Kick-off: tracked robot kit for schools

The regional education authority will tender for a programmable tracked robot with a panning range finder. Pupils aged 11 to 14 build it, then teach it to follow light or a line and to avoid walls. We expect to make 4,000 a year. Price weighs heavily in the scoring, so this is a cheap product, but it must survive several classes.

What it must do
- Stand in a locker bay 200 x 200 mm and 180 mm high, ready to run, with its head turned any way. Weigh no more than 900 g with cells.
- Reach 0.4 m/s on a level floor, turn on the spot, climb a 15 degree ramp and cross floor strips 6 mm high.
- Look 90 degrees to each side, sweeping the full arc within half a second with 10 g added to the head. Detect a wall from 5 cm to 2 m.
- Follow a dark line 20 mm wide, show simple symbols, and obey a phone across a 10 m room.
- Work indoors, in the dry.

What it must fit
- Two 18650 cells in series, which schools already own: 7.4 V, 8 W in normal running, two hours per charge.
- The Uno-pattern controller that the lessons use: 68.6 x 53.4 mm, four 3.2 mm holes, USB type B.
- The toy-brick standard for anything pupils plug on: 4.8 mm axles on an 8 mm grid. No unit may need more than 60 N by hand.

Safety
- Pupils will hold the tracks. A blocked drive must not burn anything out.
- One switch must stop the drives, even with the USB lead plugged in.

How we work
We are a small maker of electronic teaching kits. We can pay for small moulds, but not for press dies. Pupils must finish the build in three hours with hand tools, without solder or glue.

# The design

**What the floor asks of the drives**

I size the drives for the full 900 g, or 8.8 N. The sprocket's pitch radius is 25.6 mm.

- Ramp: 8.8 N x sin 15° is 2.3 N, or 1.15 N a track. That needs 0.029 N m at each sprocket.
- Turning on the spot: the tracks scrub sideways over 80 mm of contact. With a high friction of 0.85 the moment is 0.85 x 8.8 x 0.08 / 4 = 0.15 N m. Over 127 mm between track centres that is 1.2 N a track, or 0.030 N m.
- Held robot: the tracks slip at 0.85 x 4.4 N x 0.0256 m = 0.096 N m.

A 25 mm gearmotor of about 1:34 gives 0.043 N m rated and 0.15 at stall, and runs free at 200 rpm. Before the tracks' own drag, it covers the first two cases continuously. On a grippy floor it spins the tracks before it stalls. Twenty teeth at 8 mm pitch move the robot 160 mm a turn, which gives 0.53 m/s.

**Two long motors in a narrow tray**

Each motor is 52 mm long, plus 3 mm of tags. Back to back they need 110 mm inside the chassis. The tray has 67 mm, and widening it by 43 would take the robot from 171 to 214 mm, past the locker. So the drive is diagonal: left sprocket in front, right sprocket at the rear, and an idler at each other corner. Both sides then use the same running gear, turned half round. The idler's axle screw ends 3.6 mm from the back of the opposite motor.

The chassis is a 120 x 70 x 35 mm tray in 1.5 mm aluminium 5052, open below. It is laser-cut and folded, which needs no die of its own. Each motor's boss sits in a slot that opens at the wall's lower edge, so a motor drops out once its track, sprocket and two screws are off.

**Sprockets and tracks**

The track is a bought chain, 44 mm wide, with 40 moulded links on steel pins. Two rows of windows need two toothed rings 27.5 mm apart. One moulding with both rings would need side slides between them, so I split the sprocket into two ABS halves. A brass coupler on the motor shaft drives both through an 8 mm hexagon, and an M4 screw holds them on. The coupler's set screw has a nylon locking patch, since thread locker would bring glue into the pupils' build. Two pegs half a turn apart let the halves meet only with their teeth in line.

The tips reach 27.4 mm. Under load a tooth pointing straight down still stays about 0.65 mm inside the tread.

The sprocket overhangs on the gearbox's plain bush. An outer bearing would need a bracket round the track. The bush's wear stays open: it must be run under the track's pull for several classes' use, and if it wears out, the gearbox needs a ball-bearing output.

**Idlers that pupils never have to glue**

The drum runs between the two rows of guide horns. A tyred disc runs outside them, with a 4 mm groove between for the outer row. Each half holds a flanged 4 x 8 x 3 bearing. A brass sleeve between the inner rings carries the clamping force of the M4 axle screw.

The halves are solvent-cemented, so we make up the idlers before packing. At motor stall the track pulls 0.15 / 0.0256 = 5.9 N in each run, so 12 N on the idler. Taken 28.5 mm from the wall by the screw's root alone, this gives 342 N mm / 3.04 mm³ = 112 MPa. A class 8.8 screw yields at 640, which leaves 528 for the preload.

The axle slot allows 3 mm each way. Taking out one 8 mm link moves the axle 4 mm, so the 6 mm of travel covers it.

**Where the cells go**

The holder is 76 mm long. It can't lie across a 67 mm tray, and only 55 mm is free lengthwise between the motors. It therefore sits on top at the rear, under the deck.

A cell must rise 12.5 mm to clear the holder's side before it slides out backwards. With 30 mm pillars the deck would block it. With 40 mm pillars the cell can rise 14 mm and still pass 3 mm below the controller's screw heads.

**A deck with an overhanging nose**

The deck is 3 mm acrylic, 128.5 x 95 mm, cut by laser. Aluminium would be stiffer, but would lie bare under the boards. Four pillars at 26 and 44 mm behind the front axle leave the nose overhanging, which frees the space under the head and the face.

Snapping in the head takes up to 48 N, centred 44 mm ahead of the front pillars: 48 x 44 / 133 mm³ = 16 MPa, averaged across the width. A 27 N push at an outer light-sensor pin also twists the sheet. I estimate a local peak of 39 MPa, to be tested. The 15 mm hole for the leads is round and stands clear of the pillars for this reason.

The face plate is 2 mm smoked acrylic, bent hot and hung under the nose. The 16 x 8 LED panel shines through it.

**Plug-on units**

Acetal pins snap into 4.9 mm deck holes and carry a 4.8 mm cross axle on top. ABS bushes hold the boards down. I estimate 7 to 12 N to move a pin in or out, and 13 to 27 N to slide a bush. By these figures a pin lets go before its bush does, so a unit lifts off complete with its pins. At worst only 1 N parts the two, so this is to be tested, and the bush made tighter if it slips first. The LED module does so only once the controller is off, whose corner lies 6.8 mm above it while the pins need 7. Small moulds suit both, at 40,000 a year.

**The head**

A 9 g servo hangs upside down. Its horn is screwed to a fixed base and its case turns with the bracket. The deck needs no pocket for it, and the head comes off as one unit.

The range finder and the extra 10 g are about 19 g at 39 mm, or 2.9e-5 kg m². Reaching 500 degrees a second in 0.05 s takes 0.005 N m, against 0.06 rated. With starting and stopping the full arc takes 180 / 500 + 0.05 = 0.41 s. The bracket passes 5.9 mm above the light sensors' sockets.

**Boards, leads and stopping**

A shield stacks on the controller. It carries the motor bridge, a 5 V converter and the radio, which stands upright and sets the robot's height. The cells feed it through a 1.5 A resettable fuse and the switch. A diode keeps USB power away from the track motors. The servo shares the 5 V rail that USB feeds, so a single-pole switch would leave the head running. The switch therefore has a second pole, which cuts the servo's feed. The cells' plug fits none of the motor sockets.

Motor leads rise through a grommet in the tray and a slot in the deck. The head's leads have slack for the pan.

Three floor sensors stand 15 mm apart. With the middle one on a 20 mm line, each outer one is centred 5 mm clear of it.

**Order of building**

1. Cell holder, pillars, idlers, motors and line sensor go on the tray.
2. Couplers, sprockets and tracks follow.
3. The deck is fitted out on the bench, then screwed down.
4. Controller, shield, head, leads and cells come last.

**Check against the brief**

The model that follows still lacks the protection for plain cells, the separate fuses for the motors and the servo, a servo with 198 degrees of travel, a motor bridge that loses less and a guard for the range finder, all asked for below. They must be in it before release.

- Size: met. 171 mm wide and 162 high; 169 long, 174 with the head part-turned, and 177 with the rear idler also at the end of its slot.
- Mass: estimated at 0.75 kg, to be weighed.
- Speed: 0.53 m/s without load, and above 0.4 while a sprocket needs less than 0.15 x (1 - 0.4 / 0.53) = 0.037 N m. The tracks' own drag is to be tested. These figures are for 5 V at the motor. Cells down at 6 V, less about 2 V in the bridge, leave 4 V and 0.53 x 4 / 5 = 0.42 m/s without load, so holding 0.4 late in a charge needs a bridge that loses less.
- Ramp and turning: torque met if that drag stays under 0.043 - 0.030 = 0.013 N m a sprocket. The hard plastic tracks' grip on a smooth ramp is to be tested.
- 6 mm strips: clearance met, 9 mm under the line sensor. Climbing is to be tested; there are no springs or road wheels.
- Pan: time met by calculation, the full arc in 0.41 s. 90 degrees each way isn't shown: the servo turns 180 in all, and its 20-tooth spline can set the head up to 9 off centre. It needs a servo with 198 degrees of travel.
- Wall, line, symbols and phone range: to be tested.
- Cells: met for protected ones, 68.4 mm long. Missed for plain ones, which have no protection of their own: they need a fuse at the holder and a low-voltage cut-off, whose ratings and circuit have to be worked out. Whether the springs reach plain 65 mm cells is to be tested.
- Controller: met with the kit's own board. A standard Uno has one hole 15.2 mm from its USB edge, where our pillar stands at 14, so it takes only three of the four screws. Three hold it, and the fourth pillar still props the corner. Moving that pillar would gain nothing, as the ten-way header starts 2.3 mm from the hole's centre and a standard M3 pan head needs 2.8.
- Toy-brick fit: met within each unit, whose pins keep to the 8 mm grid. The units don't share one grid, but no part of the kit spans two of them.
- 8 W: to be tested. Both motors at 0.35 A take 5.2 W, leaving 2.8 for the rest.
- Two hours: 2.6 Ah x 7.4 V / 8 W = 2.4 h, met if the 8 W holds and the school's cells still store 2.2 Ah.
- Hand force: 48 N at most for a pinned unit by estimate, to be tested, as is the shield with its 32 posts. The robot tips if the head is pushed in with the nose unsupported (48 N x 18 mm against 7.4 N x 40 mm), so a hand must hold it.
- Blocked drive: missed. Only the fuse and the bridge's heat cut-out end a long stall; there is no current limiter. A held motor draws 1 A, against 0.35 running, and the 1.5 A fuse lets that pass. Each motor and the servo needs its own smaller resettable fuse, its rating to be tested with the drive held, with the tracks slipping and at 0.4 m/s.
- Switch: met, also on USB. One pole cuts the cells from the track motors, the other cuts the 5 V from the servo.
- Indoor use: met. Nothing is sealed against grit or water.
- Several classes: not shown. A life test must cover gearboxes, tracks, pins and deck.
- Build: no solder for pupils, met. No glue: met, as a nylon patch locks each coupler's set screw. How many refits a patch stands is to be tested. Three hours is to be tested.
- Price: not costed, which must be done before we tender.

Other trade-offs: speed is open-loop, so straight running depends on matched motors. The range finder's cans lead the nose and take the first knock, which isn't solved yet: they need a guard ahead of them, still to be drawn. The shield clears the grounded USB shell by only 0.1 mm, so its back carries nothing but ground there.

design.py (build123d, millimetres) builds the pieces and their assembly, and ends with product, the parts list, where each made piece names the folder of its shop programs. Its other words: bodies: what moves as one, the first standing still; joins: how the copies of a body hold; joints: a tree, each at 0 in the pose drawn; holds_by: the pair that keeps a setting, or hand, or load; couples: gears, screws, belts and cables; rolls: how it runs on the floor; cables: drawn only; order: each copy with the way it comes from, and how far; show: about six seconds of the product at work; along: threaded on before the wire is fixed; yearly: how many are made in a year; spec: the ratings, loads, sizes and flows of such a product; drives: what moves each axis; tools: tool points with their payload. Part 1 of 2:

FILE: design.py
"""Mini tank robot: a tracked teaching kit with a panning range finder. The nose points to -x; the robot's left is -y."""
import math
from itertools import groupby

from build123d import *


def polar(r, degrees):
    return r * math.cos(math.radians(degrees)), r * math.sin(math.radians(degrees))


def circle_of(r, count, start=0):
    return [polar(r, start + 360 * k / count) for k in range(count)]


def in_row(count, pitch):
    return [(k - (count - 1) / 2) * pitch for k in range(count)]


ON_BASE = (Align.CENTER, Align.CENTER, Align.MIN)
EDGE = 0.3  # chamfer on turned ends
DRAFT = math.tan(math.radians(1))
M2_CLEAR, M3_CLEAR, M4_CLEAR = 2.2, 3.2, 4.3
WASHER_T, WAVE_T, LARGE_WASHER_T = 0.8, 0.5, 1
GRID, BRICK_AXLE, BRICK_HOLE = 8, 4.8, 4.9  # toy-brick standard: 4.8 axles and 4.9 holes on an 8 grid

# Tracks. Across a link, y runs from its inner edge outward.
PITCH, TEETH, WHEELBASE, TRACK_SAG = 8, 20, 80, 2.5
TRACK_IN, TRACK_WIDTH, BAR_WIDTH = 41.5, 44, 40
KNUCKLE_R, BAR_HEIGHT, BAR_LAND, BAR_LEAN, RIB_HEIGHT, SIDE_PLAY, HINGE_GAP = 1.4, 3, 1.9, 0.25, 1.3, 0.12, 1.7
LEAD_KNUCKLES = [(0, 7.5), (12.5, 18), (25, BAR_WIDTH)]
TRAIL_KNUCKLES = [(7.5, 12.5), (18, 25)]
TOOTH_WINDOWS = [(0, 4), (27.3, 31.7)]
LEAD_POCKETS = [(4.6, 7.1, 0.5), (12.6, 17.9, 0.9), (32.7, 37.3, 0.8)]  # from, to, narrowing a side
TRAIL_POCKETS = [(7.3, 12.7, 0.9), (17.8, 24.8, 0.9)]
HORNS, HORN_HEIGHT = (7.5, 24), 5
TAB_FROM, TAB_LENGTH = 38, 4.2
PIN_D, PIN_RUN, PIN_PROUD = 1.2, 1.4, 0.6
PITCH_R = PITCH / 2 / math.sin(math.pi / TEETH)
AXLE_Z = PITCH_R + BAR_HEIGHT

# Sprockets, in two halves that meet at SPROCKET_SPLIT from the centre line.
SPROCKET_SPLIT, OUTER_DEPTH, INNER_DEPTH = 55, 17.5, 13
TIP_R, TIP_LAND, SEAT_R = 27.4, 1.6, 1.6  # a tooth that points straight down stays 0.65 inside the loaded tread
RING_R, RING_T, SKIRT_R, SKIRT_DEPTH, RING_LIP_W, RING_RELIEF = 19.3, 3, 21.2, 5, 1.5, 0.5
HUB_R, HUB_BORE_R, HUB_SINK, HUB_FLOOR, WALL = 12, 6.25, 2, 3, 2
SPOKES, SPOKE_T, SPOKE_DEPTH, RING_BOLT_R = 10, 1.8, 9, 22.4
HEX_AF, HUB_CAP, HUB_FLOAT = 8, 2, 0.2  # the cap closes the outer half; the inner half floats on the hexagon
HEX_LENGTH = 2 * HUB_FLOOR + HUB_FLOAT
PEGS, PEG_D, PEG_L, PEG_PLAY = circle_of(6.1, 2, 90), 1.9, 1.5, 0.1  # half a turn apart, so that the halves meet only with their teeth in line
GATE_R, GATE_TURN, GATE_D = 6, 30, 1.8  # the inner half's gate, in its mating face; the outer half's is a peg's end
SCAR_POCKET_D, SCAR_ROOM = 2.6, 0.6  # each half leaves room for the other's gate scar, 0.5 high at most
COUPLER_D, COUPLER_FROM, COUPLER_BORE_DEPTH, SET_SCREW_AT, COUPLER_RELIEF = 11, 36.5, 9, 4, 1.2  # the relief clears the motor's screws

# Idlers: a drum between the horn rows and a tyred disc outside them, shut in between the flanges of two bearings.
IDLER_R, DRUM_FROM, DRUM_TO, TYRE_FROM, TYRE_TO = 23.8, 51, 63.5, 67.5, 76.5
DISC_R, DISC_SINK, DISC_STEP, DISC_BOSS_R, DISC_HOLE_R, DISC_BOLT_R = 21.5, 3.5, 0.6, 8, 4.8, 6.7
BEARING_BORE, BEARING_D, BEARING_W, FLANGE_D, FLANGE_W = 4, 8, 3, 9.2, 0.6  # MF84ZZ
IDLER_HUB_FROM, IDLER_HUB_TO, IDLER_HUB_R, SPIGOT_L, DRUM_RIBS = 46, 68, 6, 3, 6
SPACER_D, SPACER_NOSE_D, SPACER_NOSE, SLEEVE_D, SPACER_BORE = 12, 5.8, 0.8, 6, 4.2
SHIM_D, SHIM_T = 6, 0.5  # keeps the axle screw's head off the outer ring
SPIGOT_ROOM, TRACK_TAKE_UP = 0.3, 3  # under the spigot, so that the sleeve alone spaces the bearings; of the axle in its slot, each way
SQUEEZE, BOND_LINE, TYRE_STRETCH, INSIDE_R = 0.03, 0.05, 0.015, 0.6  # press and cemented fits, a side; the tyre's share; moulded inside corners
BEAD_H, BEAD_LAND, BEAD_W, TYRE_LEAD_IN = 0.6, 0.8, 2.6, 0.5  # a bead round the rim keeps the tyre on
TYRE_MID, TYRE_BORE_R = (TYRE_FROM - TYRE_TO) / 2, DISC_R * (1 - TYRE_STRETCH)
TYRE_FREE_R = math.sqrt(IDLER_R ** 2 - DISC_R ** 2 + TYRE_BORE_R ** 2)  # stretched onto the rim, it grows to the drum's radius
BEARING_SEAT, BEARING_GRIP = BEARING_W - FLANGE_W + 0.2, BEARING_D / 2 - SQUEEZE

# Chassis.
SHEET, BEND_R, CHASSIS_HALF, CHASSIS_DEPTH, OVERHANG, FLANGE_CORNER_R = 1.5, 1.5, 35, 35, 20, 3
CORNER_RELIEF, CORNER_GAP = 3.5, 2
CHASSIS_TOP = AXLE_Z + 20.5
WALL_IN = CHASSIS_HALF - SHEET
VENT_D, VENT_ROWS, VENT_COLUMNS, TOP_VENT_X, END_VENT_DROP = 4.5, 3, 7, -1, 18
LEAD_HOLE_X, LEAD_HOLE_D = 36, 16
LONG_PILLAR, SHORT_PILLAR, LINE_PILLAR, PILLAR_AF = 40, 10, 30, 4.7  # the line sensor is the lowest thing between the tracks, 9 above the floor
DECK_PILLARS = [(x, y) for x in (26, 44) for y in (-16, 16)]
LINE_PILLARS = [(26, -9), (26, 9)]
LINE_HOLES = [(0, y) for _, y in LINE_PILLARS]

# Gearmotor: 25 mm spur gearbox, 7 mm boss, two M3 holes 17 apart, 4 mm shaft 3.5 over the flat
GEARBOX_D, GEARBOX_L, CAN_D, CAN_L, BOSS_D, BOSS_H, MOTOR_HOLES = 25, 21, 24.4, 31, 7, 2.5, 17
SHAFT_D, SHAFT_L, SHAFT_FLAT, FLAT_L, TAG_SPAN, TAG_L = 4, 10.5, 1.5, 7.5, 18, 3

# Cell holder for two 18650 cells, across the chassis's rear.
HOLDER_X, HOLDER_L, HOLDER_W, HOLDER_H, HOLDER_WALL, HOLDER_SIDE_H = 70, 76, 41, 21.5, 2, 14.5
CELL_D, CELL_L, CELL_SPACING, EYELET_D, EYELET_RIM = 18.5, 68.4, 19.6, 3, 0.5  # protected button-top 18650
CELL_Z, EYELET_SINK_D = HOLDER_WALL + CELL_D / 2, 7
HOLDER_SCREWS = [(HOLDER_X, -20), (HOLDER_X, 20)]

# Deck, and what is pinned to it.
DECK_T, DECK_FRONT, DECK_REAR, DECK_WIDTH, DECK_CORNER_R = 3, -40, 88.5, 95, 8
DECK_Z = CHASSIS_TOP + LONG_PILLAR
DECK_TOP = DECK_Z + DECK_T
PIN_COLLAR_D, PIN_COLLAR_H, PIN_END, AXLE_L, AXLE_ARM = 6.2, 1.6, 7, 6.5, 1.8
PIN_SHANK, PIN_SLIT, PIN_BARB, BARB_W, BARB_LAND, BARB_BACK = 4.7, 3, 0.3, 2, 0.3, 25  # under the deck; the barb's back in degrees
BUSH_D, BUSH_H, BUSH_LIP, BUSH_GROOVE, SCALLOP_D, SCALLOP_DEPTH = 7.4, 4, 1.2, 0.4, 2.4, 0.3
BUSH_GRIP, BUSH_PLAY = 0.08, 0.14  # across two tips of the axle; across the other two, and across each arm
MODULE_Z = DECK_TOP + PIN_COLLAR_H
PCB, MODULE_L, MODULE_W, MODULE_NOSE, MODULE_SOCKET_X = 1.6, 32, 24, 20, 11
MODULE_HOLES = [(0, -GRID), (0, GRID)]
LIGHT_SENSORS, LED_MODULE = [(-22, -35), (-22, 35)], (23, 35)
HEAD_PINS = [(x, y) for x in (-30, -30 + 3 * GRID) for y in (-GRID, GRID)]
MODULE_PINS = [(x, y + dy) for x, y in [*LIGHT_SENSORS, LED_MODULE] for _, dy in MODULE_HOLES]
SIDE_SLOT, SIDE_SLOT_Y, SENSOR_LEAD_HOLE, CELL_LEAD_HOLE, DECK_WINDOW = (50, 30, 13), 37.5, (1, 37), (78, -36), (61, 2, 28)
FRONT_HOLE = (14, 0, 15)  # round, and clear of the pillars, where the overhanging nose bends the deck most

# Face plate and LED panel.
FORMED_T, FORMED_R = 2, 2  # both bent acrylic plates
FACE_X, FACE_BOTTOM, FACE_SHOULDER, FACE_HALF, FACE_NECK = -46.5, 19, 62.5, 36, 21
FACE_SCREWS, FACE_FLANGE_END, FACE_NOTCH = [(-35.5, -15.5), (-35.5, 15.5)], -31, (23, 3)
EYE_Y, EYE_Z, EYE_D, SMILE_HALF, SMILE_Z, SMILE_DROP, SMILE_W = 8, 67, 3.4, 6, 60.3, 3.2, 1.4
PANEL_L, PANEL_W, PANEL_Z, LED_COLUMNS, LED_ROWS, LED_PITCH = 72, 34, 36, 16, 8, 3.8  # behind the face plate
PANEL_HOLES = [(x, y) for x in in_row(2, 66) for y in in_row(2, 28)]
M2_NUT_H = 1.6

# Head. Servo: the 9 g size, 22.2 x 11.8 x 31, with z = 0 at the end of its 20-tooth spline.
PAN_X, BASE_FRONT, BASE_REAR, BASE_WIDTH = -21, -36, 0, 25
SERVO_L, SERVO_W, SERVO_H, SERVO_HUMP, SERVO_SHOULDER, LUG_Z, LUG_T, LUG_SPAN, LUG_HOLES = 22.2, 11.8, 31, 3.2, 7.5, 11, 2.5, 32, 28
SERVO_SEAMS, SEAM = (16, 27), 0.3  # where the case's three shells meet; a seam's width and depth
SPLINE_D, SPLINE_THREAD, HORN_FLOOR, HORN_T, HORN_HUB_D, HORN_CLEAR = 4.8, 5.5, 1.5, 1.5, 7, 1.4
HORN_SCREWS = [(-10, 0), (10, 0), (0, -6), (0, 6)]
SERVO_MID = (SERVO_W - SERVO_L) / 2
SERVO_SCREWS = [(SERVO_MID + x, 0) for x in in_row(2, LUG_HOLES)]
BASE_TOP = MODULE_Z + DECK_T
SERVO_Z = BASE_TOP + HORN_FLOOR
BRACKET_FRONT, BRACKET_REAR, BRACKET_WIDTH, BRACKET_HEIGHT, BRACKET_REAR_R = -29, 13, 50, 26.5, 20  # from the pan axis
FINDER_L, FINDER_W, FINDER_Z, CAN_SPACING, SONAR_D, SONAR_L = 45, 20, 14.2, 26, 16, 12  # FINDER_Z: above the bracket's underside
FINDER_HOLES = [(x, y) for x in in_row(2, 41) for y in in_row(2, 16.5)]
CRYSTAL_Y, FINDER_PINS_Y = -6.8, 8

# Controller and shield, in the controller's frame: the Uno pattern, x from the USB edge, y from the power header's edge.
UNO_L, UNO_W, UNO_CORNER, SHIELD_FROM, POST = 68.6, 53.4, (81.7, -37), 3, 2.54
UNO_OUTLINE = [(0, 0), (66.04, 0), (66.04, 2.54), (UNO_L, 5.1), (UNO_L, 37.8), (66.04, 40.36), (66.04, 51.9), (64.54, UNO_W), (0, UNO_W)]
UNO_HOLES = [(14, 2.54), (14, 50.8), (66.04, 7.62), (66.04, 35.56)]
UNO_HEADERS = {"digital high": (30.226, 50.8, 10), "digital low": (54.61, 50.8, 8), "power": (36.83, 2.54, 8), "analogue": (57.15, 2.54, 6)}
UNO_PILLARS = [(UNO_CORNER[0] - y, UNO_CORNER[1] + x) for x, y in UNO_HOLES]
HEADER_H, SPACER_H, POST_W, POST_L, DUPONT_L = 8.5, 2.5, 0.64, 6, 14
USB_AT, JACK_AT, SWITCH_AT, RADIO_AT = (-2.5, 36.5), (-3.3, 7.7), (22, 6.5), (65.5, 29)
# The two sockets' legs, from the middle of each mouth and in the order of their pin numbers, with the board's holes for them
USB_PINS, USB_PIN_HOLE = [(15, -1.25), (15, 1.25), (13, 1.25), (13, -1.25)], 0.92  # type B: VBUS, D-, D+, ground
USB_LUGS, USB_LUG_HOLE = [(10.29, -6.02), (10.29, 6.02)], 2.33
JACK_TAGS, JACK_SLOT, LEG_L = [(13.7, 0, 90), (7.7, 0, 90), (10.7, -4.7, 0)], (3, 1), 3  # (x, y, turn): centre pin, sleeve, switch
SERVO_HEADER, PANEL_HEADER = (54, 21), (54, 33)
JUMPER_BLOCKS = [(17.5, y) for y in (41, 34, 27, 20)]
# Side-entry sockets: the middle of the mouth, the turn from facing -y, the number of ways.
SHIELD_SOCKETS = {"motor B": (3.5, 44, -90, 2), "motor B1": (3.5, 34.5, -90, 2), "motor A1": (3.5, 25, -90, 2), "motor A": (3.5, 15.5, -90, 2),
                  "cells": (3.5, 5, -90, 2), "right light": (62.5, 52.9, 180, 3), "left light": (52, 52.9, 180, 3), "lamp": (41.5, 52.9, 180, 3),
                  "range finder": (29.5, 52.9, 180, 4), "line sensor": (41, 4.5, 0, 5)}
PH, XH = (2, 6, 5.5), (2.5, 7, 6)  # JST PH and XH sockets: pitch, depth, height
PLUG_PROUD, KEY_INSET = 2.4, 1.9
RADIO_W, RADIO_L = 16, 35.5
LINE_L, LINE_W, LINE_NOSE = 29.5, 44, 13
LINE_EYES, EYE_CLIP_SPAN, EYE_CLIP_HOLE = [(-8.3, y) for y in in_row(3, -15)], 3.8, 2.5  # TCRT5000 reflex sensors, each held by two clips


def block(x0, x1, y0, y1, z0, z1, mode=Mode.ADD):
    """A box between two corners, in the part that is being built."""
    with Locations(((x0 + x1) / 2, (y0 + y1) / 2, (z0 + z1) / 2)):
        Box(abs(x1 - x0), abs(y1 - y0), abs(z1 - z0), mode=mode)


def rod(d, z0, z1, at=((0, 0),), mode=Mode.ADD):
    """Upright cylinders from z0 to z1, in the part that is being built."""
    with Locations(*[(x, y, (z0 + z1) / 2) for x, y in at]):
        Cylinder(d / 2, abs(z1 - z0), mode=mode)


def turned(profile, mode=Mode.ADD):
    """Revolves a closed (r, z) profile about Z, in the part that is being built. A third number rounds its corner."""
    with BuildSketch(Plane.XZ) as section:
        with BuildLine():
            Polyline(*[corner[:2] for corner in profile], close=True)
        make_face()
        for r, z, radius in (corner for corner in profile if len(corner) > 2):
            fillet(section.vertices().sort_by_distance((r, z, 0))[0], radius)
    revolve(section.sketch, Axis.Z, mode=mode)


def outline(points):
    """A sketch inside a closed run of points."""
    with BuildSketch() as shape:
        Polygon(*points, align=None)
    return shape.sketch


# ---- Running gear ----

def make_track_link():
    """Hinges along Y at x = 0 and x = PITCH; the tread looks up."""
    decks = [(TOOTH_WINDOWS[0][1], TOOTH_WINDOWS[1][0]), (TOOTH_WINDOWS[1][1], TAB_FROM)]
    with BuildPart() as link:
        with BuildSketch(Plane.XY.offset(-KNUCKLE_R)):
            for y0, y1 in decks:
                with Locations((PITCH / 2, (y0 + y1) / 2)):
                    Rectangle(PITCH - 2 * HINGE_GAP, y1 - y0)
            with Locations((PITCH / 2, (TAB_FROM + TRACK_WIDTH) / 2)):
                Rectangle(TAB_LENGTH, TRACK_WIDTH - TAB_FROM)
        extrude(amount=KNUCKLE_R + RIB_HEIGHT)
        # Knuckles with the tread bar on them, and the webs that tie them to the plate
        for x, inward, knuckles in ((PITCH, -1, LEAD_KNUCKLES), (0, 1, TRAIL_KNUCKLES)):
            for y0, y1 in knuckles:
                y0, y1 = y0 + SIDE_PLAY * (y0 > 0), y1 - SIDE_PLAY * (y1 < BAR_WIDTH)
                with BuildSketch(Plane.XZ.offset(-y0)):
                    with BuildLine():
                        ThreePointArc((x - KNUCKLE_R, 0), (x, -KNUCKLE_R), (x + KNUCKLE_R, 0))
                        near, far = (x + inward * (BAR_LEAN + BAR_LAND / 2), BAR_HEIGHT), (x + inward * (BAR_LEAN - BAR_LAND / 2), BAR_HEIGHT)
                        Polyline((x + inward * KNUCKLE_R, 0), near, far, (x - inward * KNUCKLE_R, 0))
                    make_face()
                extrude(amount=y0 - y1)
                for w0, w1 in decks:
                    if max(y0, w0) < min(y1, w1):
                        block(x, x + inward * HINGE_GAP, max(y0, w0), min(y1, w1), -KNUCKLE_R, RIB_HEIGHT)
        bar_ends = link.edges().filter_by(Axis.X).group_by(Axis.Z)[-1].sort_by(Axis.Y)
        fillet([bar_ends[0], bar_ends[-1]], BAR_HEIGHT - 0.5)
        # Ribbed pockets in the tread and in the outer tab
        with BuildSketch():
            for wide, narrow, pockets in ((PITCH - HINGE_GAP, HINGE_GAP + 0.7, LEAD_POCKETS), (HINGE_GAP, PITCH - HINGE_GAP - 0.7, TRAIL_POCKETS)):
                for y0, y1, taper in pockets:
                    corners = [(wide, y0), (wide, y1), (narrow, y1 - taper), (narrow, y0 + taper)]
                    Polygon(*(corners if wide > narrow else corners[::-1]), align=None)
            with Locations((PITCH / 2, (TAB_FROM + TRACK_WIDTH) / 2)):
                Rectangle(TAB_LENGTH - 1.4, TRACK_WIDTH - TAB_FROM - 1.4)
        extrude(amount=RIB_HEIGHT, mode=Mode.SUBTRACT)
        # Guide horns
        for y in HORNS:
            for drop, size in ((0, (3.6, 1.8)), (HORN_HEIGHT, (1.6, 1))):
                with BuildSketch(Plane((PITCH / 2, y, -KNUCKLE_R - drop))):
                    RectangleRounded(*size, 0.4)
            loft()
        # The trailing knuckles run on the last link's pin; the leading ones grip this link's
        with BuildSketch(Plane.XZ):
            Circle(PIN_RUN / 2)
        extrude(amount=-BAR_WIDTH, mode=Mode.SUBTRACT)
        with BuildSketch(Plane.XZ), Locations((PITCH, 0)):
            Circle(PIN_D / 2)
        extrude(amount=-BAR_WIDTH - PIN_PROUD)
    return link.part


def make_track():
    """The closed left track: along the floor, round the idler, back along the sagging top, round the sprocket."""
    run, half = round(WHEELBASE / PITCH), TEETH // 2
    wrap = [polar(PITCH_R, -90 + 360 * k / TEETH) for k in range(half)]
    hinges = [(PITCH * k, -PITCH_R) for k in range(run)] + [(WHEELBASE + x, z) for x, z in wrap]
    hinges += [(WHEELBASE - PITCH * k, PITCH_R - TRACK_SAG * (1 - (2 * k / run - 1) ** 2)) for k in range(run)] + [(-x, -z) for x, z in wrap]
    points = [Vector(x, 0, z) for x, z in hinges]
    ways = [((b - a).normalized(), b) for a, b in zip(points, points[1:] + points[:1])]
    link = make_track_link().solid()
    return Compound([Plane(lead - way * PITCH, way, (way.Z, 0, -way.X)) * link for way, lead in ways])


def sprocket_teeth():
    """The toothed ring's outline: a round seat for each knuckle, and curved flanks up to the tip."""
    step, land = 360 / TEETH, math.degrees(TIP_LAND / 2 / TIP_R)
    seat = Vector(PITCH_R, 0) + Vector(polar(SEAT_R, 112))
    tip = Vector(polar(TIP_R, step / 2 - land))
    belly = (seat + tip) / 2 + Vector(0.2, -0.25)
    with BuildSketch() as ring:
        with BuildLine():
            for k in range(TEETH):
                up, down = ([Vector(p.X, side * p.Y).rotate(Axis.Z, k * step) for p in (seat, belly, tip)] for side in (1, -1))
                ThreePointArc(*down[::-1])
                ThreePointArc(down[0], polar(PITCH_R - SEAT_R, k * step), up[0])
                ThreePointArc(*up)
                Line(up[2], polar(TIP_R, (k + 0.5) * step + land))
        make_face()
    return ring.sketch


def sprocket_dish():
    """The face of hub and spokes, as (r, z) from the hub's bore to the ring."""
    return [(HUB_BORE_R, -HUB_SINK), (HUB_R, -HUB_SINK), (RING_R, 0)]


def make_sprocket_half(depth, cap=0):
    """The ring's face lies at z = 0, the face that meets the other half at z = -depth."""
    tube_r, lean, floor = HUB_BORE_R + WALL, (depth - HUB_SINK) * DRAFT, HUB_FLOOR + cap - depth
    with BuildPart() as half:
        # Spokes, dished in front and deeper toward the hub
        with BuildSketch():
            with PolarLocations((tube_r - 1 + RING_R + 1) / 2, SPOKES):
                Rectangle(RING_R - tube_r + 2, SPOKE_T)
        extrude(amount=-SPOKE_DEPTH, taper=1)
        turned([(0, 0), (0, -HUB_SINK), *sprocket_dish()[1:]], Mode.SUBTRACT)
        turned([(HUB_R, -SPOKE_DEPTH), (RING_R, -SKIRT_DEPTH), (TIP_R, -SKIRT_DEPTH), (TIP_R, -SPOKE_DEPTH)], Mode.SUBTRACT)
        # Toothed ring with its skirt
        with BuildSketch():
            add(sprocket_teeth())
            Circle(RING_R + 1, mode=Mode.SUBTRACT)
        extrude(amount=-RING_T)
        turned([(RING_R, 0), (SKIRT_R, 0), (SKIRT_R - SKIRT_DEPTH * DRAFT, -SKIRT_DEPTH), (RING_R + SKIRT_DEPTH * DRAFT, -SKIRT_DEPTH)])
        # Hub: a flange on a tube, whose floor takes the coupler's hexagon
        turned([(0, floor), (HUB_BORE_R - lean, floor, INSIDE_R - 0.1), (HUB_BORE_R, -HUB_SINK), (HUB_R, -HUB_SINK),
                (HUB_R, -HUB_SINK - WALL), (tube_r, -HUB_SINK - WALL, INSIDE_R), (tube_r - lean, -depth), (0, -depth)])
        with BuildSketch(Plane.XY.offset(-depth)):
            RegularPolygon(HEX_AF / 2 + 0.1, 6, major_radius=False)
        extrude(amount=HUB_FLOOR, mode=Mode.SUBTRACT)
        rod(M4_CLEAR, -depth, 0, mode=Mode.SUBTRACT)
        # A raised lip round the spokes, and a moulded bolt head at each tooth
        turned([(RING_R, 0), (RING_R + 0.2, RING_RELIEF), (RING_R + RING_LIP_W - 0.2, RING_RELIEF), (RING_R + RING_LIP_W, 0)])
        rod(1.2, 0, RING_RELIEF, circle_of(RING_BOLT_R, TEETH, 180 / TEETH))
    return half.part


def make_outer_sprocket():
    with BuildPart() as half:
        add(make_sprocket_half(OUTER_DEPTH, HUB_CAP))
        rod(PEG_D, -OUTER_DEPTH - PEG_L, -OUTER_DEPTH, PEGS)
        chamfer(half.edges().group_by(Axis.Z)[0], EDGE)
        # A pocket over the inner half's gate, for each of the two ways that the pegs go in
        rod(SCAR_POCKET_D, -OUTER_DEPTH, SCAR_ROOM - OUTER_DEPTH, circle_of(GATE_R, len(PEGS), -GATE_TURN), Mode.SUBTRACT)
    return half.part


def make_inner_sprocket():
    with BuildPart() as half:
        add(make_sprocket_half(INNER_DEPTH))
        rod(PEG_D + PEG_PLAY, -INNER_DEPTH, PEG_L + SCAR_ROOM - INNER_DEPTH, PEGS, Mode.SUBTRACT)
    return half.part


HUB_FACE = SPROCKET_SPLIT + HUB_FLOOR + HUB_CAP
COUPLER_BODY = SPROCKET_SPLIT - HUB_FLOOR - HUB_FLOAT - COUPLER_FROM
COUPLER_LENGTH = COUPLER_BODY + HEX_LENGTH


def make_coupler():
    """Bored for the motor's shaft at z = 0; the hexagon and its M4 thread drive and hold the sprocket."""
    with BuildPart() as coupler:
        rod(COUPLER_D, 0, COUPLER_BODY)
        chamfer(coupler.edges().sort_by(Axis.Z)[0], COUPLER_RELIEF)
        with BuildSketch(Plane.XY.offset(COUPLER_BODY)):
            RegularPolygon(HEX_AF / 2, 6, major_radius=False)
        extrude(amount=HEX_LENGTH)
        turned([(HEX_AF / 2 - EDGE, COUPLER_LENGTH), (HEX_AF / 2 + 1, COUPLER_LENGTH - 1 - EDGE), (HEX_AF / 2 + 1, COUPLER_LENGTH)], Mode.SUBTRACT)
        rod(SHAFT_D, 0, COUPLER_LENGTH, mode=Mode.SUBTRACT)
        chamfer(coupler.edges().group_by(Axis.Z)[0].sort_by(SortBy.RADIUS)[0], EDGE)
        with BuildSketch(Plane.XZ), Locations((0, SET_SCREW_AT)):
            Circle(3 / 2)
        extrude(amount=-COUPLER_D, mode=Mode.SUBTRACT)
    return coupler.part


def make_idler_drum():
    """The web's outer face lies at z = 0, DRUM_TO from the centre line."""
    rim, end, socket, floor = DRUM_FROM - DRUM_TO, IDLER_HUB_FROM - DRUM_TO, IDLER_HUB_R + BOND_LINE, -SPIGOT_L - SPIGOT_ROOM
    with BuildPart() as drum:
        with BuildSketch(Plane.XY.offset(-WALL)):
            with PolarLocations((IDLER_HUB_R + IDLER_R - 2) / 2, DRUM_RIBS):
                Rectangle(IDLER_R - IDLER_HUB_R, 1.2)
        extrude(amount=-7, taper=1)
        rod(2 * IDLER_HUB_R + WALL, floor - 0.5, 0, mode=Mode.SUBTRACT)
        turned([(IDLER_R, 0), (IDLER_R + rim * DRAFT, rim), (IDLER_R - WALL + 0.1, rim), (IDLER_R - WALL - 0.2, -WALL, INSIDE_R),
                (IDLER_HUB_R + WALL, -WALL, INSIDE_R), (IDLER_HUB_R + WALL - 0.2, floor - 1), (IDLER_HUB_R, floor - WALL, INSIDE_R), (IDLER_HUB_R - 0.25, end),
                (BEARING_GRIP + EDGE, end), (BEARING_GRIP, end + EDGE), (BEARING_GRIP, end + BEARING_SEAT), (SLEEVE_D / 2 + 0.6, end + BEARING_SEAT),
                (SLEEVE_D / 2 + 0.9, floor), (socket, floor), (socket, -EDGE), (socket + EDGE, 0)])
    return drum.part


def bead(r):
    """The rim's bead, or the tyre's groove for it, as (r, z) from the face backward."""
    return [(r, TYRE_MID + BEAD_W / 2), (r + BEAD_H, TYRE_MID + BEAD_LAND / 2), (r + BEAD_H, TYRE_MID - BEAD_LAND / 2), (r, TYRE_MID - BEAD_W / 2)]


def make_idler_disc():
    """The rim's face lies at z = 0; the hub takes the outer bearing, and its spigot is cemented into the drum."""
    back, flange, drum = TYRE_FROM - TYRE_TO, IDLER_HUB_TO - TYRE_TO, DRUM_TO - TYRE_TO
    boss, end, edge_r = DISC_STEP - DISC_SINK, drum - SPIGOT_L, DISC_R + TYRE_MID * DRAFT * 0.6
    with BuildPart() as disc:
        turned([(DISC_HOLE_R, boss), (DISC_BOSS_R, boss), (DISC_BOSS_R, -DISC_SINK), (DISC_R - 1.2, -0.6), (DISC_R - 1, 0), (edge_r, 0), *bead(DISC_R),
                (edge_r, back + TYRE_LEAD_IN), (edge_r - TYRE_LEAD_IN, back), (DISC_R - 1.6, back), (DISC_R - 1.8, -0.6 - WALL, INSIDE_R), (DISC_BOSS_R + 0.5, -DISC_SINK - WALL + 0.1), (IDLER_HUB_R + 0.3, boss - WALL, INSIDE_R),
                (IDLER_HUB_R, drum), (IDLER_HUB_R, end + EDGE), (IDLER_HUB_R - EDGE, end), (SLEEVE_D / 2 + 0.8, end), (SLEEVE_D / 2 + 0.6, flange - BEARING_SEAT),
                (BEARING_GRIP, flange - BEARING_SEAT), (BEARING_GRIP, flange - 0.2), (BEARING_GRIP + 0.2, flange), (DISC_HOLE_R - 0.1, flange)])
        rod(1.4, boss, boss + 0.9, circle_of(DISC_BOLT_R, 6))
    return disc.part


def make_idler_tyre():
    """As moulded, before it is stretched on."""
    back, mouth = TYRE_FROM - TYRE_TO, TYRE_BORE_R + TYRE_LEAD_IN
    with BuildPart() as tyre:
        turned([(TYRE_FREE_R, back, 0.8), (TYRE_FREE_R, 0, 0.8), (mouth, 0), (TYRE_BORE_R, -TYRE_LEAD_IN), *bead(TYRE_BORE_R), (TYRE_BORE_R, back + TYRE_LEAD_IN), (mouth, back)])
    return tyre.part


OUTER_SPACER = IDLER_HUB_FROM - FLANGE_W - CHASSIS_HALF
INNER_SPACER = IDLER_HUB_TO - IDLER_HUB_FROM - 2 * (BEARING_W - FLANGE_W)


def make_axle_spacer():
    """Stands the idler off the wall; its nose bears on the inner ring only."""
    with BuildPart() as spacer:
        turned([(SPACER_BORE / 2, 0), (SPACER_D / 2 - EDGE, 0), (SPACER_D / 2, EDGE), (SPACER_D / 2, OUTER_SPACER - SPACER_NOSE - (SPACER_D - SPACER_NOSE_D) / 2),
                (SPACER_NOSE_D / 2, OUTER_SPACER - SPACER_NOSE), (SPACER_NOSE_D / 2, OUTER_SPACER), (SPACER_BORE / 2, OUTER_SPACER)])
    return spacer.part


def make_bearing_sleeve():
    """Carries the axle's clamping force between the two inner rings."""
    with BuildPart() as sleeve:
        rod(SLEEVE_D, 0, INNER_SPACER)
        chamfer(sleeve.edges().filter_by(GeomType.CIRCLE), EDGE)
        rod(SPACER_BORE, 0, INNER_SPACER, mode=Mode.SUBTRACT)
    return sleeve.part


def make_bearing_outer():
    """The flange's seating face lies at z = 0."""
    back = FLANGE_W - BEARING_W
    with BuildPart() as ring:
        turned([(2.85, FLANGE_W - 0.2), (3.6, FLANGE_W - 0.2), (3.6, FLANGE_W), (FLANGE_D / 2, FLANGE_W), (FLANGE_D / 2, 0), (BEARING_D / 2, 0),
                (BEARING_D / 2, back), (3.6, back), (3.6, back + 0.2), (2.85, back + 0.2)])
    return ring.part


def make_bearing_inner():
    with BuildPart() as ring:
        rod(5.6, FLANGE_W - BEARING_W, FLANGE_W)
        rod(BEARING_BORE, FLANGE_W - BEARING_W, FLANGE_W, mode=Mode.SUBTRACT)
    return ring.part


MOTOR_SCREWS = [(x, 0) for x in in_row(2, MOTOR_HOLES)]
MOTOR_BACK = -GEARBOX_L - CAN_L


def make_gearmotor():
    """The mounting face lies at z = 0."""
    with BuildPart() as motor:
        rod(GEARBOX_D, -GEARBOX_L, 0)
        rod(CAN_D, MOTOR_BACK, -GEARBOX_L)
        fillet(motor.edges().sort_by(Axis.Z)[0], 1)
        rod(BOSS_D, 0, BOSS_H)
        rod(6.4, MOTOR_BACK - 2, MOTOR_BACK)
        for x in in_row(2, TAG_SPAN):
            block(x - 0.25, x + 0.25, -1, 1, MOTOR_BACK - TAG_L, MOTOR_BACK)
        rod(SHAFT_D + 0.06, -6, BOSS_H, mode=Mode.SUBTRACT)
        rod(3, -6, 0, MOTOR_SCREWS, Mode.SUBTRACT)
    return motor.part


def make_motor_shaft():
    with BuildPart() as shaft:
        rod(SHAFT_D - 0.02, -6, SHAFT_L)
        chamfer(shaft.edges().sort_by(Axis.Z)[-1], 0.3)
        block(-SHAFT_D, SHAFT_D, SHAFT_FLAT, SHAFT_D, SHAFT_L - FLAT_L, SHAFT_L, Mode.SUBTRACT)
    return shaft.part


AXLE_DROP, BOSS_SLOT = CHASSIS_TOP - AXLE_Z, BOSS_D + 0.2
NOTCH_L = CHASSIS_DEPTH - AXLE_DROP + BOSS_SLOT + 1
# A wall's slots, (x, drop, length, width, turn): the motor drops out through one, and the other sets the track's slack
WALL_SLOTS = [(-WHEELBASE / 2, AXLE_DROP + (NOTCH_L - BOSS_SLOT) / 2, NOTCH_L, BOSS_SLOT, 90), (WHEELBASE / 2, AXLE_DROP, M4_CLEAR + 2 * TRACK_TAKE_UP, M4_CLEAR, 0)]


def chassis_holes():
    """(u, v, d) for the top (x, y), an end flange (y, drop) and the left wall (x, drop); x counts from the chassis's middle."""
    mid = WHEELBASE / 2
    vents = [(a, b) for a in in_row(VENT_ROWS, GRID) for b in in_row(VENT_COLUMNS, GRID)]
    top = [(TOP_VENT_X + a - mid, b, VENT_D) for a, b in vents] + [(LEAD_HOLE_X - mid, 0, LEAD_HOLE_D)]
    top += [(x - mid, y, M3_CLEAR) for x, y in DECK_PILLARS + LINE_PILLARS + HOLDER_SCREWS]
    end = [(b, END_VENT_DROP + a, VENT_D) for a, b in vents]
    wall = [(x - mid, AXLE_DROP, M3_CLEAR) for x, _ in MOTOR_SCREWS]
    return top, end, wall


def make_chassis():
    """A tray, open below, with its top at z = 0."""
    half_length, outer = WHEELBASE / 2 + OVERHANG, SHEET + BEND_R
    top, end, wall = chassis_holes()
    with BuildPart() as chassis:
        with BuildSketch():
            Rectangle(2 * (half_length - outer), 2 * (CHASSIS_HALF - outer))
            with GridLocations(2 * half_length, 2 * CHASSIS_HALF, 2, 2):
                Rectangle(2 * CORNER_RELIEF, 2 * CORNER_RELIEF, mode=Mode.SUBTRACT)
            for x, y, d in top:
                with Locations((x, y)):
                    Circle(d / 2, mode=Mode.SUBTRACT)
        extrude(amount=-SHEET)
        for turn, out, half, holes in ((0, CHASSIS_HALF, half_length, wall), (180, CHASSIS_HALF, half_length, wall), (90, half_length, CHASSIS_HALF, end), (270, half_length, CHASSIS_HALF, end)):
            with BuildSketch(Plane.YZ.rotated((0, 0, turn))), Locations((outer - out, -outer)):
                Circle(outer)
                Circle(BEND_R, mode=Mode.SUBTRACT)
                Rectangle(outer, outer, align=(Align.MAX, Align.MIN), mode=Mode.INTERSECT)
            extrude(amount=half - CORNER_RELIEF, both=True)
            with BuildSketch(Plane.XZ.rotated((0, 0, turn)).offset(out)) as flange:
                with Locations((0, -(CHASSIS_DEPTH + outer) / 2)):
                    Rectangle(2 * (half - CORNER_GAP), CHASSIS_DEPTH - outer)
                fillet(flange.vertices().group_by(Axis.Y)[0], FLANGE_CORNER_R)
                for u, drop, d in holes:
                    with Locations((u, -drop)):
                        Circle(d / 2, mode=Mode.SUBTRACT)
                for u, drop, length, width, angle in WALL_SLOTS if holes is wall else ():
                    with Locations((u, -drop)):
                        SlotOverall(length, width, rotation=angle, mode=Mode.SUBTRACT)
            extrude(amount=-SHEET)
    return chassis.part


def make_grommet():
    """In the chassis's top, which lies at z = 0."""
    r, lip, t = LEAD_HOLE_D / 2, 1.5, 1.5
    with BuildPart() as grommet:
        turned([(r - lip, t, 0.7), (r + lip, t, 0.7), (r + lip, 0), (r, 0), (r, -SHEET), (r + lip, -SHEET), (r + lip, -SHEET - t, 0.7), (r - lip, -SHEET - t, 0.7)])
    return grommet.part


# ---- Standard parts, to the sizes of their standards ----

def make_pan_screw(d, length, head_d, head_h, point=False):
    """ISO 7045, or a tapping screw with the same head."""
    tip = (0.1 * d, 0.8 * d) if point else (0.38 * d, 0.12 * d)
    with BuildPart() as screw:
        rod(head_d, 0, head_h)
        fillet(screw.edges().sort_by(Axis.Z)[-1], 0.55 * head_h)
        turned([(0, 0), (d / 2, 0), (d / 2, tip[1] - length), (tip[0], -length), (0, -length)])
        for a, b in ((0.27, 0.06), (0.06, 0.27)):
            block(-a * head_d, a * head_d, -b * head_d, b * head_d, 0.45 * head_h, head_h, Mode.SUBTRACT)
    return screw.part


def hex_socket(af, top, depth):
    with BuildSketch(Plane.XY.offset(top)) as socket:
        RegularPolygon(af / 2, 6, major_radius=False)
    extrude(socket.sketch, amount=-depth, mode=Mode.SUBTRACT)


def make_cap_screw(length):
    """ISO 4762 M4."""
    with BuildPart() as screw:
        turned([(0, 4), (3.15, 4), (3.5, 3.6), (3.5, 0), (2, 0), (2, 0.5 - length), (1.55, -length), (0, -length)])
        hex_socket(3, 4, 2.2)
    return screw.part


def make_set_screw(length):
    """ISO 4026 M3."""
    with BuildPart() as screw:
        turned([(0, 0), (1.5, 0), (1.5, 0.36 - length), (1.15, -length), (0, -length)])
        hex_socket(1.5, 0, 1.2)
    return screw.part


def make_nut(d, af, height, collar=0):
    """ISO 4032 or 4035; with a collar, ISO 10511."""
    corner = af / math.sqrt(3)
    with BuildPart() as nut:
        with BuildSketch():
            RegularPolygon(corner, 6)
        extrude(amount=height)
        edge = corner - af / 2
        turned([(0, 0), (af / 2, 0), (corner + edge, 1.6 * edge), (corner + edge, height - 1.6 * edge), (af / 2, height), (0, height)], Mode.INTERSECT)
        if collar:
            turned([(0, height), (0.47 * af, height), (0.4 * af, height + collar), (0, height + collar)])
        rod(d, 0, height + collar, mode=Mode.SUBTRACT)
    return nut.part


def make_washer(bore, d, thickness):
    with BuildPart() as washer:
        rod(d, 0, thickness)
        rod(bore, 0, thickness, mode=Mode.SUBTRACT)
    return washer.part


def make_pillar(length):
    """Hexagon pillar, M3 at both ends."""
    with BuildPart() as pillar:
        with BuildSketch():
            RegularPolygon(PILLAR_AF / 2, 6, major_radius=False)
        extrude(amount=length)
        for z0, z1 in pillar_threads(length):
            rod(3, z0, z1, mode=Mode.SUBTRACT)
    return pillar.part


def pillar_threads(length):
    return [(0, length)] if length < 20 else [(0, 8), (length, length - 8)]


def make_countersunk_screw():
    """ISO 10642 M3 x 8."""
    with BuildPart() as screw:
        turned([(0, 0), (3.36, 0), (1.5, -1.86), (1.5, -7.7), (1.2, -8), (0, -8)])
        hex_socket(2, 0, 1.3)
    return screw.part


# ---- Cell holder ----

CELL_X = in_row(2, CELL_SPACING)
HOLDER_END = HOLDER_L / 2 - HOLDER_WALL
SPRING_FITTED = 2 * (HOLDER_END - EYELET_RIM) - CELL_L


def make_cell_holder():
    with BuildPart() as holder:
        block(-HOLDER_W / 2, HOLDER_W / 2, -HOLDER_L / 2, HOLDER_L / 2, 0, HOLDER_H)
        fillet(holder.edges().filter_by(Axis.Y).group_by(Axis.Z)[-1], 3)
        with BuildSketch():
            RectangleRounded(HOLDER_W, HOLDER_L, 1.5)
        extrude(amount=HOLDER_H, mode=Mode.INTERSECT)
        block(-HOLDER_W / 2 + 1.3, HOLDER_W / 2 - 1.3, -HOLDER_END, HOLDER_END, HOLDER_WALL, HOLDER_H, Mode.SUBTRACT)
        block(-HOLDER_W, HOLDER_W, -HOLDER_END, HOLDER_END, HOLDER_SIDE_H, HOLDER_H, Mode.SUBTRACT)
        block(-0.5, 0.5, -14, 14, HOLDER_WALL, CELL_Z + 1)  # parts the cells
        for y in in_row(2, HOLDER_L):
            block(-0.6, 0.6, y - 0.6, y + 0.6, 4, 15, Mode.SUBTRACT)
            with BuildSketch(Plane.XZ.offset(y)), Locations(*[(x, CELL_Z) for x in CELL_X]):
                Circle(EYELET_SINK_D / 2)
            extrude(amount=EYELET_RIM, both=True, mode=Mode.SUBTRACT)
        with BuildSketch(Plane.XZ), Locations(*[(x, CELL_Z) for x in CELL_X]):
            Circle(EYELET_D / 2)
        extrude(amount=HOLDER_L, both=True, mode=Mode.SUBTRACT)
        with Locations(*[(0, y, HOLDER_WALL) for _, y in HOLDER_SCREWS]):
            CounterSinkHole(M3_CLEAR / 2, 3.36, counter_sink_angle=90)
    return holder.part


def make_eyelet():
    """Riveted through the end wall, whose inner face lies at z = 0."""
    out = EYELET_RIM - HOLDER_WALL
    with BuildPart() as eyelet:
        turned([(1, EYELET_RIM), (4, EYELET_RIM), (4, 0), (EYELET_D / 2, 0), (EYELET_D / 2, out), (2.3, out), (2, out - EYELET_RIM), (1, out - EYELET_RIM)])
    return eyelet.part


def make_contact_spring():
    """A conical spring, pressed nearly flat by its cell."""
    wire, turns, foot, tip = 0.7, 2, 3.6, 1.6
    rise = SPRING_FITTED - wire
    with BuildPart() as spring:
        with BuildLine() as coil:
            Helix(rise / turns, rise, foot, center=(0, 0, wire / 2 + 0.02), cone_angle=-math.degrees(math.atan2(foot - tip, rise)))
        with BuildSketch(Plane(coil.line @ 0, z_dir=coil.line % 0)):
            Circle(wire / 2)
        sweep(is_frenet=True)
        turned([(3.2, 0), (4.1, 0), (4.1, wire - 0.2), (3.2, wire - 0.2)])  # the closed turn on the eyelet
    return spring.part


def make_series_strip():
    """Joins the two eyelets of the right-hand wall."""
    with BuildPart() as strip:
        with BuildSketch():
            SlotCenterToCenter(CELL_SPACING, 4)
        extrude(amount=0.3)
    return strip.part


def make_cell():
    with BuildPart() as cell:
        rod(CELL_D, 0, CELL_L - 1.2)
        chamfer(cell.edges().filter_by(GeomType.CIRCLE), 0.4)
        rod(6.6, CELL_L - 1.2, CELL_L)
    return cell.part


# ---- Acrylic plates ----

def holes(d, at):
    """Round holes in the sketch that is being built."""
    with Locations(*at):
        Circle(d / 2, mode=Mode.SUBTRACT)


def make_deck():
    with BuildPart() as deck:
        with BuildSketch():
            with Locations(((DECK_FRONT + DECK_REAR) / 2, 0)):
                RectangleRounded(DECK_REAR - DECK_FRONT, DECK_WIDTH, DECK_CORNER_R)
            holes(M3_CLEAR, DECK_PILLARS + UNO_PILLARS + FACE_SCREWS)
            holes(BRICK_HOLE, HEAD_PINS + MODULE_PINS)
            # Ways for the leads
            with Locations((SIDE_SLOT[0], -SIDE_SLOT_Y)):
                SlotOverall(*SIDE_SLOT[1:], mode=Mode.SUBTRACT)
            holes(10, [(SENSOR_LEAD_HOLE[0], side * SENSOR_LEAD_HOLE[1]) for side in (-1, 1)] + [CELL_LEAD_HOLE])
            for x, y, d in (FRONT_HOLE, DECK_WINDOW):
                holes(d, [(x, y)])
        extrude(amount=DECK_T)
    return deck.part


FORMED_OUTER = FORMED_R + FORMED_T
FACE_TOP = DECK_Z - FORMED_OUTER


def face_sketch():
    """The face plate's upright part, as seen from behind: (y, z)."""
    with BuildSketch() as face:
        side = [(FACE_HALF, FACE_BOTTOM), (FACE_HALF, FACE_SHOULDER), (FACE_NECK, FACE_TOP)]
        Polygon(*side, *[(-y, z) for y, z in side[::-1]], align=None)
        fillet(face.vertices().group_by(Axis.Y)[1], 8)
        fillet(face.vertices().group_by(Axis.Y)[0], 3)
        holes(EYE_D, [(-EYE_Y, EYE_Z), (EYE_Y, EYE_Z)])
        holes(M2_CLEAR, [(y, PANEL_Z + z) for y, z in PANEL_HOLES])
        with BuildLine(mode=Mode.PRIVATE):
            smile = ThreePointArc((-SMILE_HALF, SMILE_Z), (0, SMILE_Z - SMILE_DROP), (SMILE_HALF, SMILE_Z))
        SlotArc(smile, SMILE_W, mode=Mode.SUBTRACT)
    return face.sketch


def face_flange_sketch():
    """The flange under the deck, (x, y); its notch clears the head's front pins."""
    start = FACE_X + FORMED_OUTER
    with BuildSketch() as flange:
        with Locations(((start + FACE_FLANGE_END) / 2, 0)):
            Rectangle(FACE_FLANGE_END - start, 2 * FACE_NECK)
        with Locations((FACE_FLANGE_END, 0)):
            Rectangle(2 * FACE_NOTCH[1], FACE_NOTCH[0], mode=Mode.SUBTRACT)
        fillet(flange.vertices().filter_by(lambda v: v.X > start + 1), 1.2)
        holes(M3_CLEAR, FACE_SCREWS)
    return flange.sketch


def formed_bend(x, z, up, width):
    """A quarter bend along Y about (x, z), from the upright toward -x round to the top or the bottom."""
    with BuildSketch(Plane.XZ) as bend, Locations((x, z)):
        Circle(FORMED_OUTER)
        Circle(FORMED_R, mode=Mode.SUBTRACT)
        Rectangle(FORMED_OUTER, FORMED_OUTER, align=(Align.MAX, Align.MIN if up else Align.MAX), mode=Mode.INTERSECT)
    extrude(bend.sketch, amount=width / 2, both=True)


def make_face_plate():
    with BuildPart() as plate:
        extrude(Plane.YZ.offset(FACE_X) * face_sketch(), amount=FORMED_T, dir=(1, 0, 0))
        formed_bend(FACE_X + FORMED_OUTER, FACE_TOP, True, 2 * FACE_NECK)
        extrude(Plane.XY.offset(DECK_Z) * face_flange_sketch(), amount=FORMED_T, dir=(0, 0, -1))
    return plate.part


def bracket_front_sketch():
    """The upright that carries the range finder, (y, z)."""
    with BuildSketch() as front:
        with Locations((0, (FORMED_OUTER + BRACKET_HEIGHT) / 2)):
            Rectangle(BRACKET_WIDTH, BRACKET_HEIGHT - FORMED_OUTER)
        fillet(front.vertices().group_by(Axis.Y)[-1], 3.5)
        holes(SONAR_D + 0.4, [(y, FINDER_Z) for y in in_row(2, CAN_SPACING)])
        holes(1.6, [(y, FINDER_Z + z) for y, z in FINDER_HOLES])
        with Locations((0, FINDER_Z + FINDER_PINS_Y)):
            RectangleRounded(11.5, 3.4, 0.6, mode=Mode.SUBTRACT)
        with Locations((0, FINDER_Z + CRYSTAL_Y)):
            SlotOverall(11, 4, mode=Mode.SUBTRACT)
    return front.sketch


def bracket_foot_sketch():
    """The foot that the servo's lugs are screwed to, (x, y) from the pan axis."""
    start = BRACKET_FRONT + FORMED_OUTER
    with BuildSketch() as foot:
        with Locations(((start + BRACKET_REAR) / 2, 0)):
            Rectangle(BRACKET_REAR - start, BRACKET_WIDTH)
        fillet(foot.vertices().group_by(Axis.X)[-1], BRACKET_REAR_R)
        with Locations((SERVO_MID, 0)):
            RectangleRounded(SERVO_L + 0.4, SERVO_W + 0.4, 0.3, mode=Mode.SUBTRACT)
        holes(M2_CLEAR, SERVO_SCREWS)
    return foot.sketch


def make_head_bracket():
    with BuildPart() as bracket:
        extrude(bracket_foot_sketch(), amount=FORMED_T, dir=(0, 0, 1))
        formed_bend(BRACKET_FRONT + FORMED_OUTER, FORMED_OUTER, False, BRACKET_WIDTH)
        extrude(Plane.YZ.offset(BRACKET_FRONT) * bracket_front_sketch(), amount=FORMED_T, dir=(1, 0, 0))
    return bracket.part


def make_head_base():
    with BuildPart() as base:
        with BuildSketch():
            with Locations(((BASE_FRONT + BASE_REAR) / 2, 0)):
                RectangleRounded(BASE_REAR - BASE_FRONT, BASE_WIDTH, 2)
            holes(BRICK_AXLE + 0.4, HEAD_PINS)
            holes(5, [(PAN_X, 0)])  # for the horn's centre screw
        extrude(amount=DECK_T)
        rod(HORN_CLEAR, 0, DECK_T, [(PAN_X + x, y) for x, y in HORN_SCREWS], Mode.SUBTRACT)
    return base.part


# ---- Toy-brick pin and bush: 4.7 pin, 4.8 cross axle with 1.8 arms ----

def cross_sketch(over_x=BRICK_AXLE, over_y=BRICK_AXLE, arm=AXLE_ARM):
    """Two bars with round tips, by their lengths along X and Y."""
    with BuildSketch() as cross:
        for over, turn in ((over_x, 0), (over_y, 90)):
            with BuildSketch(mode=Mode.PRIVATE) as bar:
                Circle(over / 2)
                Rectangle(over + 1, arm, rotation=turn, mode=Mode.INTERSECT)
            add(bar.sketch)
    return cross.sketch


def make_brick_pin():
    """The collar stands on z = 0; below it two prongs snap under the deck, above it stands the axle.
    Each prong gives 0.32 at 2.2% strain; the pin goes in, and comes out again, at 7 to 12 N."""
    r, barb, slope = PIN_SHANK / 2, BRICK_HOLE / 2 + PIN_BARB, math.tan(math.radians(BARB_BACK))
    crest = -DECK_T - PIN_BARB / slope - 0.05  # the barb's back takes up the sheet's tolerance
    nose = [(r - EDGE, -PIN_END), (0, -PIN_END)]
    with BuildPart() as pin:
        # The barbs are narrow, so that their corners close inside the hole too
        turned([(0, 0), (r, 0), (r, crest + (barb - r) / slope), (barb, crest), (barb, crest - BARB_LAND), *nose])
        block(-barb, barb, -BARB_W / 2, BARB_W / 2, -PIN_END, 0, Mode.INTERSECT)
        turned([(0, PIN_COLLAR_H), (PIN_COLLAR_D / 2, PIN_COLLAR_H), (PIN_COLLAR_D / 2, 0), (r, 0), (r, crest - BARB_LAND), *nose])
        with BuildSketch(Plane.XZ), Locations((0, -PIN_END)):
            RectangleRounded(PIN_SLIT, 2 * PIN_END, INSIDE_R)
        extrude(amount=PIN_COLLAR_D, both=True, mode=Mode.SUBTRACT)
        extrude(Plane.XY.offset(PIN_COLLAR_H) * cross_sketch(), amount=AXLE_L)
        chamfer(pin.faces().sort_by(Axis.Z)[-1].edges().filter_by(GeomType.CIRCLE), EDGE)
    return pin.part

def make_brick_bush():
    """It bears on two opposite tips of the axle only, and springs oval with 22 N on each: it slides at 13 to 27 N."""
    r, lip, groove = BUSH_D / 2, BUSH_LIP, BUSH_GROOVE
    with BuildPart() as bush:
        turned([(0, 0), (r, 0, 0.4), (r, lip), (r - groove, lip + groove), (r - groove, BUSH_H - lip - groove), (r, BUSH_H - lip), (r, BUSH_H, 0.4), (0, BUSH_H)])
        rod(SCALLOP_D, 0, BUSH_H, circle_of(r - SCALLOP_DEPTH + SCALLOP_D / 2, 4, 45), Mode.SUBTRACT)
        extrude(cross_sketch(BRICK_AXLE - BUSH_GRIP, BRICK_AXLE + BUSH_PLAY, AXLE_ARM + BUSH_PLAY), amount=BUSH_H, mode=Mode.SUBTRACT)
    return bush.part


# ---- Servo, horn and range finder ----

def spline_sketch():
    return outline([polar(SPLINE_D / 2 - 0.25 * (k % 2), 9 * k) for k in range(40)])


def make_servo_case():
    x0, x1, w = SERVO_MID - SERVO_L / 2, SERVO_MID + SERVO_L / 2, SERVO_W / 2
    with BuildPart() as case:
        block(x0, x1, -w, w, SERVO_SHOULDER, SERVO_H)
        fillet(case.edges().filter_by(Axis.Z), 0.6)
        chamfer(case.faces().sort_by(Axis.Z)[-1].edges(), 0.3)
        for z in SERVO_SEAMS:
            block(x0, x1, -w, w, z, z + SEAM, Mode.SUBTRACT)
            block(x0 + SEAM, x1 - SEAM, SEAM - w, w - SEAM, z, z + SEAM)
        block(SERVO_MID - LUG_SPAN / 2, SERVO_MID + LUG_SPAN / 2, -w, w, LUG_Z, LUG_Z + LUG_T)
        rod(SERVO_W - 0.2, SERVO_HUMP, SERVO_SHOULDER)
        rod(5.6, SERVO_HUMP, SERVO_SHOULDER, [(-6, 0)])
        rod(M2_CLEAR, LUG_Z, LUG_Z + LUG_T, SERVO_SCREWS, Mode.SUBTRACT)
        rod(SPLINE_D + 0.1, SERVO_HUMP, SERVO_SHOULDER, mode=Mode.SUBTRACT)
        block(x1, x1 + 1, -2.2, 2.2, SERVO_H - 5.5, SERVO_H - 3.5)  # the lead's grommet
    return case.part


def make_servo_output():
    with BuildPart() as output:
        extrude(spline_sketch(), amount=SERVO_HUMP)
        rod(SPLINE_D, SERVO_HUMP, SERVO_SHOULDER)
        rod(2, 0, SPLINE_THREAD, mode=Mode.SUBTRACT)
    return output.part


def make_servo_horn():
    with BuildPart() as horn:
        with BuildSketch():
            SlotOverall(27, 4.4)
            SlotOverall(17, 4, rotation=90)
        extrude(amount=HORN_T)
        rod(HORN_HUB_D, 0, HORN_FLOOR + SERVO_HUMP - 0.4)
        extrude(Plane.XY.offset(HORN_FLOOR) * spline_sketch(), amount=SERVO_HUMP, mode=Mode.SUBTRACT)
        rod(M2_CLEAR, 0, HORN_FLOOR, mode=Mode.SUBTRACT)
        rod(0.9, 0, HORN_T, HORN_SCREWS, Mode.SUBTRACT)
    return horn.part


def posts(at, z0, z1, mode=Mode.ADD):
    """Square header posts, or the slightly smaller contacts that grip them."""
    side = POST_W if mode == Mode.ADD else POST_W - 0.05
    with Locations(*[(x, y, (z0 + z1) / 2) for x, y in at]):
        Box(side, side, abs(z1 - z0), mode=mode)


def post_grid(count, rows=1):
    return [(x, y) for x in in_row(count, POST) for y in in_row(rows, POST)]


FINDER_HEADER = (FINDER_W / 2 + 0.5, -PCB - POST / 2)  # where its posts leave the spacer: y, z


def make_finder_board():
    """The face that carries the cans lies at z = 0."""
    top, behind = FINDER_HEADER
    with BuildPart() as board:
        block(-FINDER_L / 2, FINDER_L / 2, -FINDER_W / 2, FINDER_W / 2, -PCB, 0)
        rod(1.6, -PCB, 0, FINDER_HOLES, Mode.SUBTRACT)
        for x in (-13, 0, 13):
            block(x - 4.3, x + 4.3, -4, 0, -PCB - 1.5, -PCB)
        block(-2 * POST, 2 * POST, top - 2 * SPACER_H, top, -PCB - POST, -PCB)
        for x in in_row(4, POST):
            block(x - POST_W / 2, x + POST_W / 2, top, top + POST_L, behind - POST_W / 2, behind + POST_W / 2)
        rod(1.2, 0, 1.4, [(x, FINDER_PINS_Y) for x in in_row(4, POST)])
    return board.part


def make_sonar_can():
    with BuildPart() as can:
        rod(SONAR_D, 0, SONAR_L)
        fillet(can.edges().sort_by(Axis.Z)[-1], 0.6)
        rod(SONAR_D - 3, SONAR_L - 1, SONAR_L, mode=Mode.SUBTRACT)
    return can.part


def make_sonar_mesh():
    with BuildPart() as mesh:
        rod(SONAR_D - 3, 0, 0.4)
    return mesh.part


def make_finder_crystal():
    with BuildPart() as crystal:
        with BuildSketch():
            SlotOverall(10.2, 3.5)
        extrude(amount=3.2)
        fillet(crystal.faces().sort_by(Axis.Z)[-1].edges(), 0.5)
    return crystal.part


# ---- Circuit boards, bare ----

def make_board(x0, x1, y0, y1, hole_d, at, corner=1.5):
    with BuildPart() as board:
        with BuildSketch():
            with Locations(((x0 + x1) / 2, (y0 + y1) / 2)):
                RectangleRounded(x1 - x0, y1 - y0, corner)
            holes(hole_d, at)
        extrude(amount=PCB)
    return board.part


def make_controller():
    with BuildPart() as board:
        with BuildSketch() as shape:
            Polygon(*UNO_OUTLINE, align=None)
            fillet(shape.vertices(), 1)
            holes(M3_CLEAR, UNO_HOLES)
            with Locations(USB_AT):
                holes(USB_PIN_HOLE, USB_PINS)
                holes(USB_LUG_HOLE, USB_LUGS)
            for x, y, turn in JACK_TAGS:
                with Locations((JACK_AT[0] + x, JACK_AT[1] + y)):
                    SlotOverall(*JACK_SLOT, rotation=turn, mode=Mode.SUBTRACT)
        extrude(amount=PCB)
    return board.part


def make_shield():
    return make_board(SHIELD_FROM, UNO_L, 0, UNO_W, M3_CLEAR, UNO_HOLES[1:2], 1)


def make_led_panel():
    return make_board(-PANEL_L / 2, PANEL_L / 2, -PANEL_W / 2, PANEL_W / 2, M2_CLEAR, PANEL_HOLES)


def make_light_sensor():
    return make_board(-MODULE_NOSE, MODULE_L - MODULE_NOSE, -MODULE_W / 2, MODULE_W / 2, BRICK_AXLE + 0.3, MODULE_HOLES)
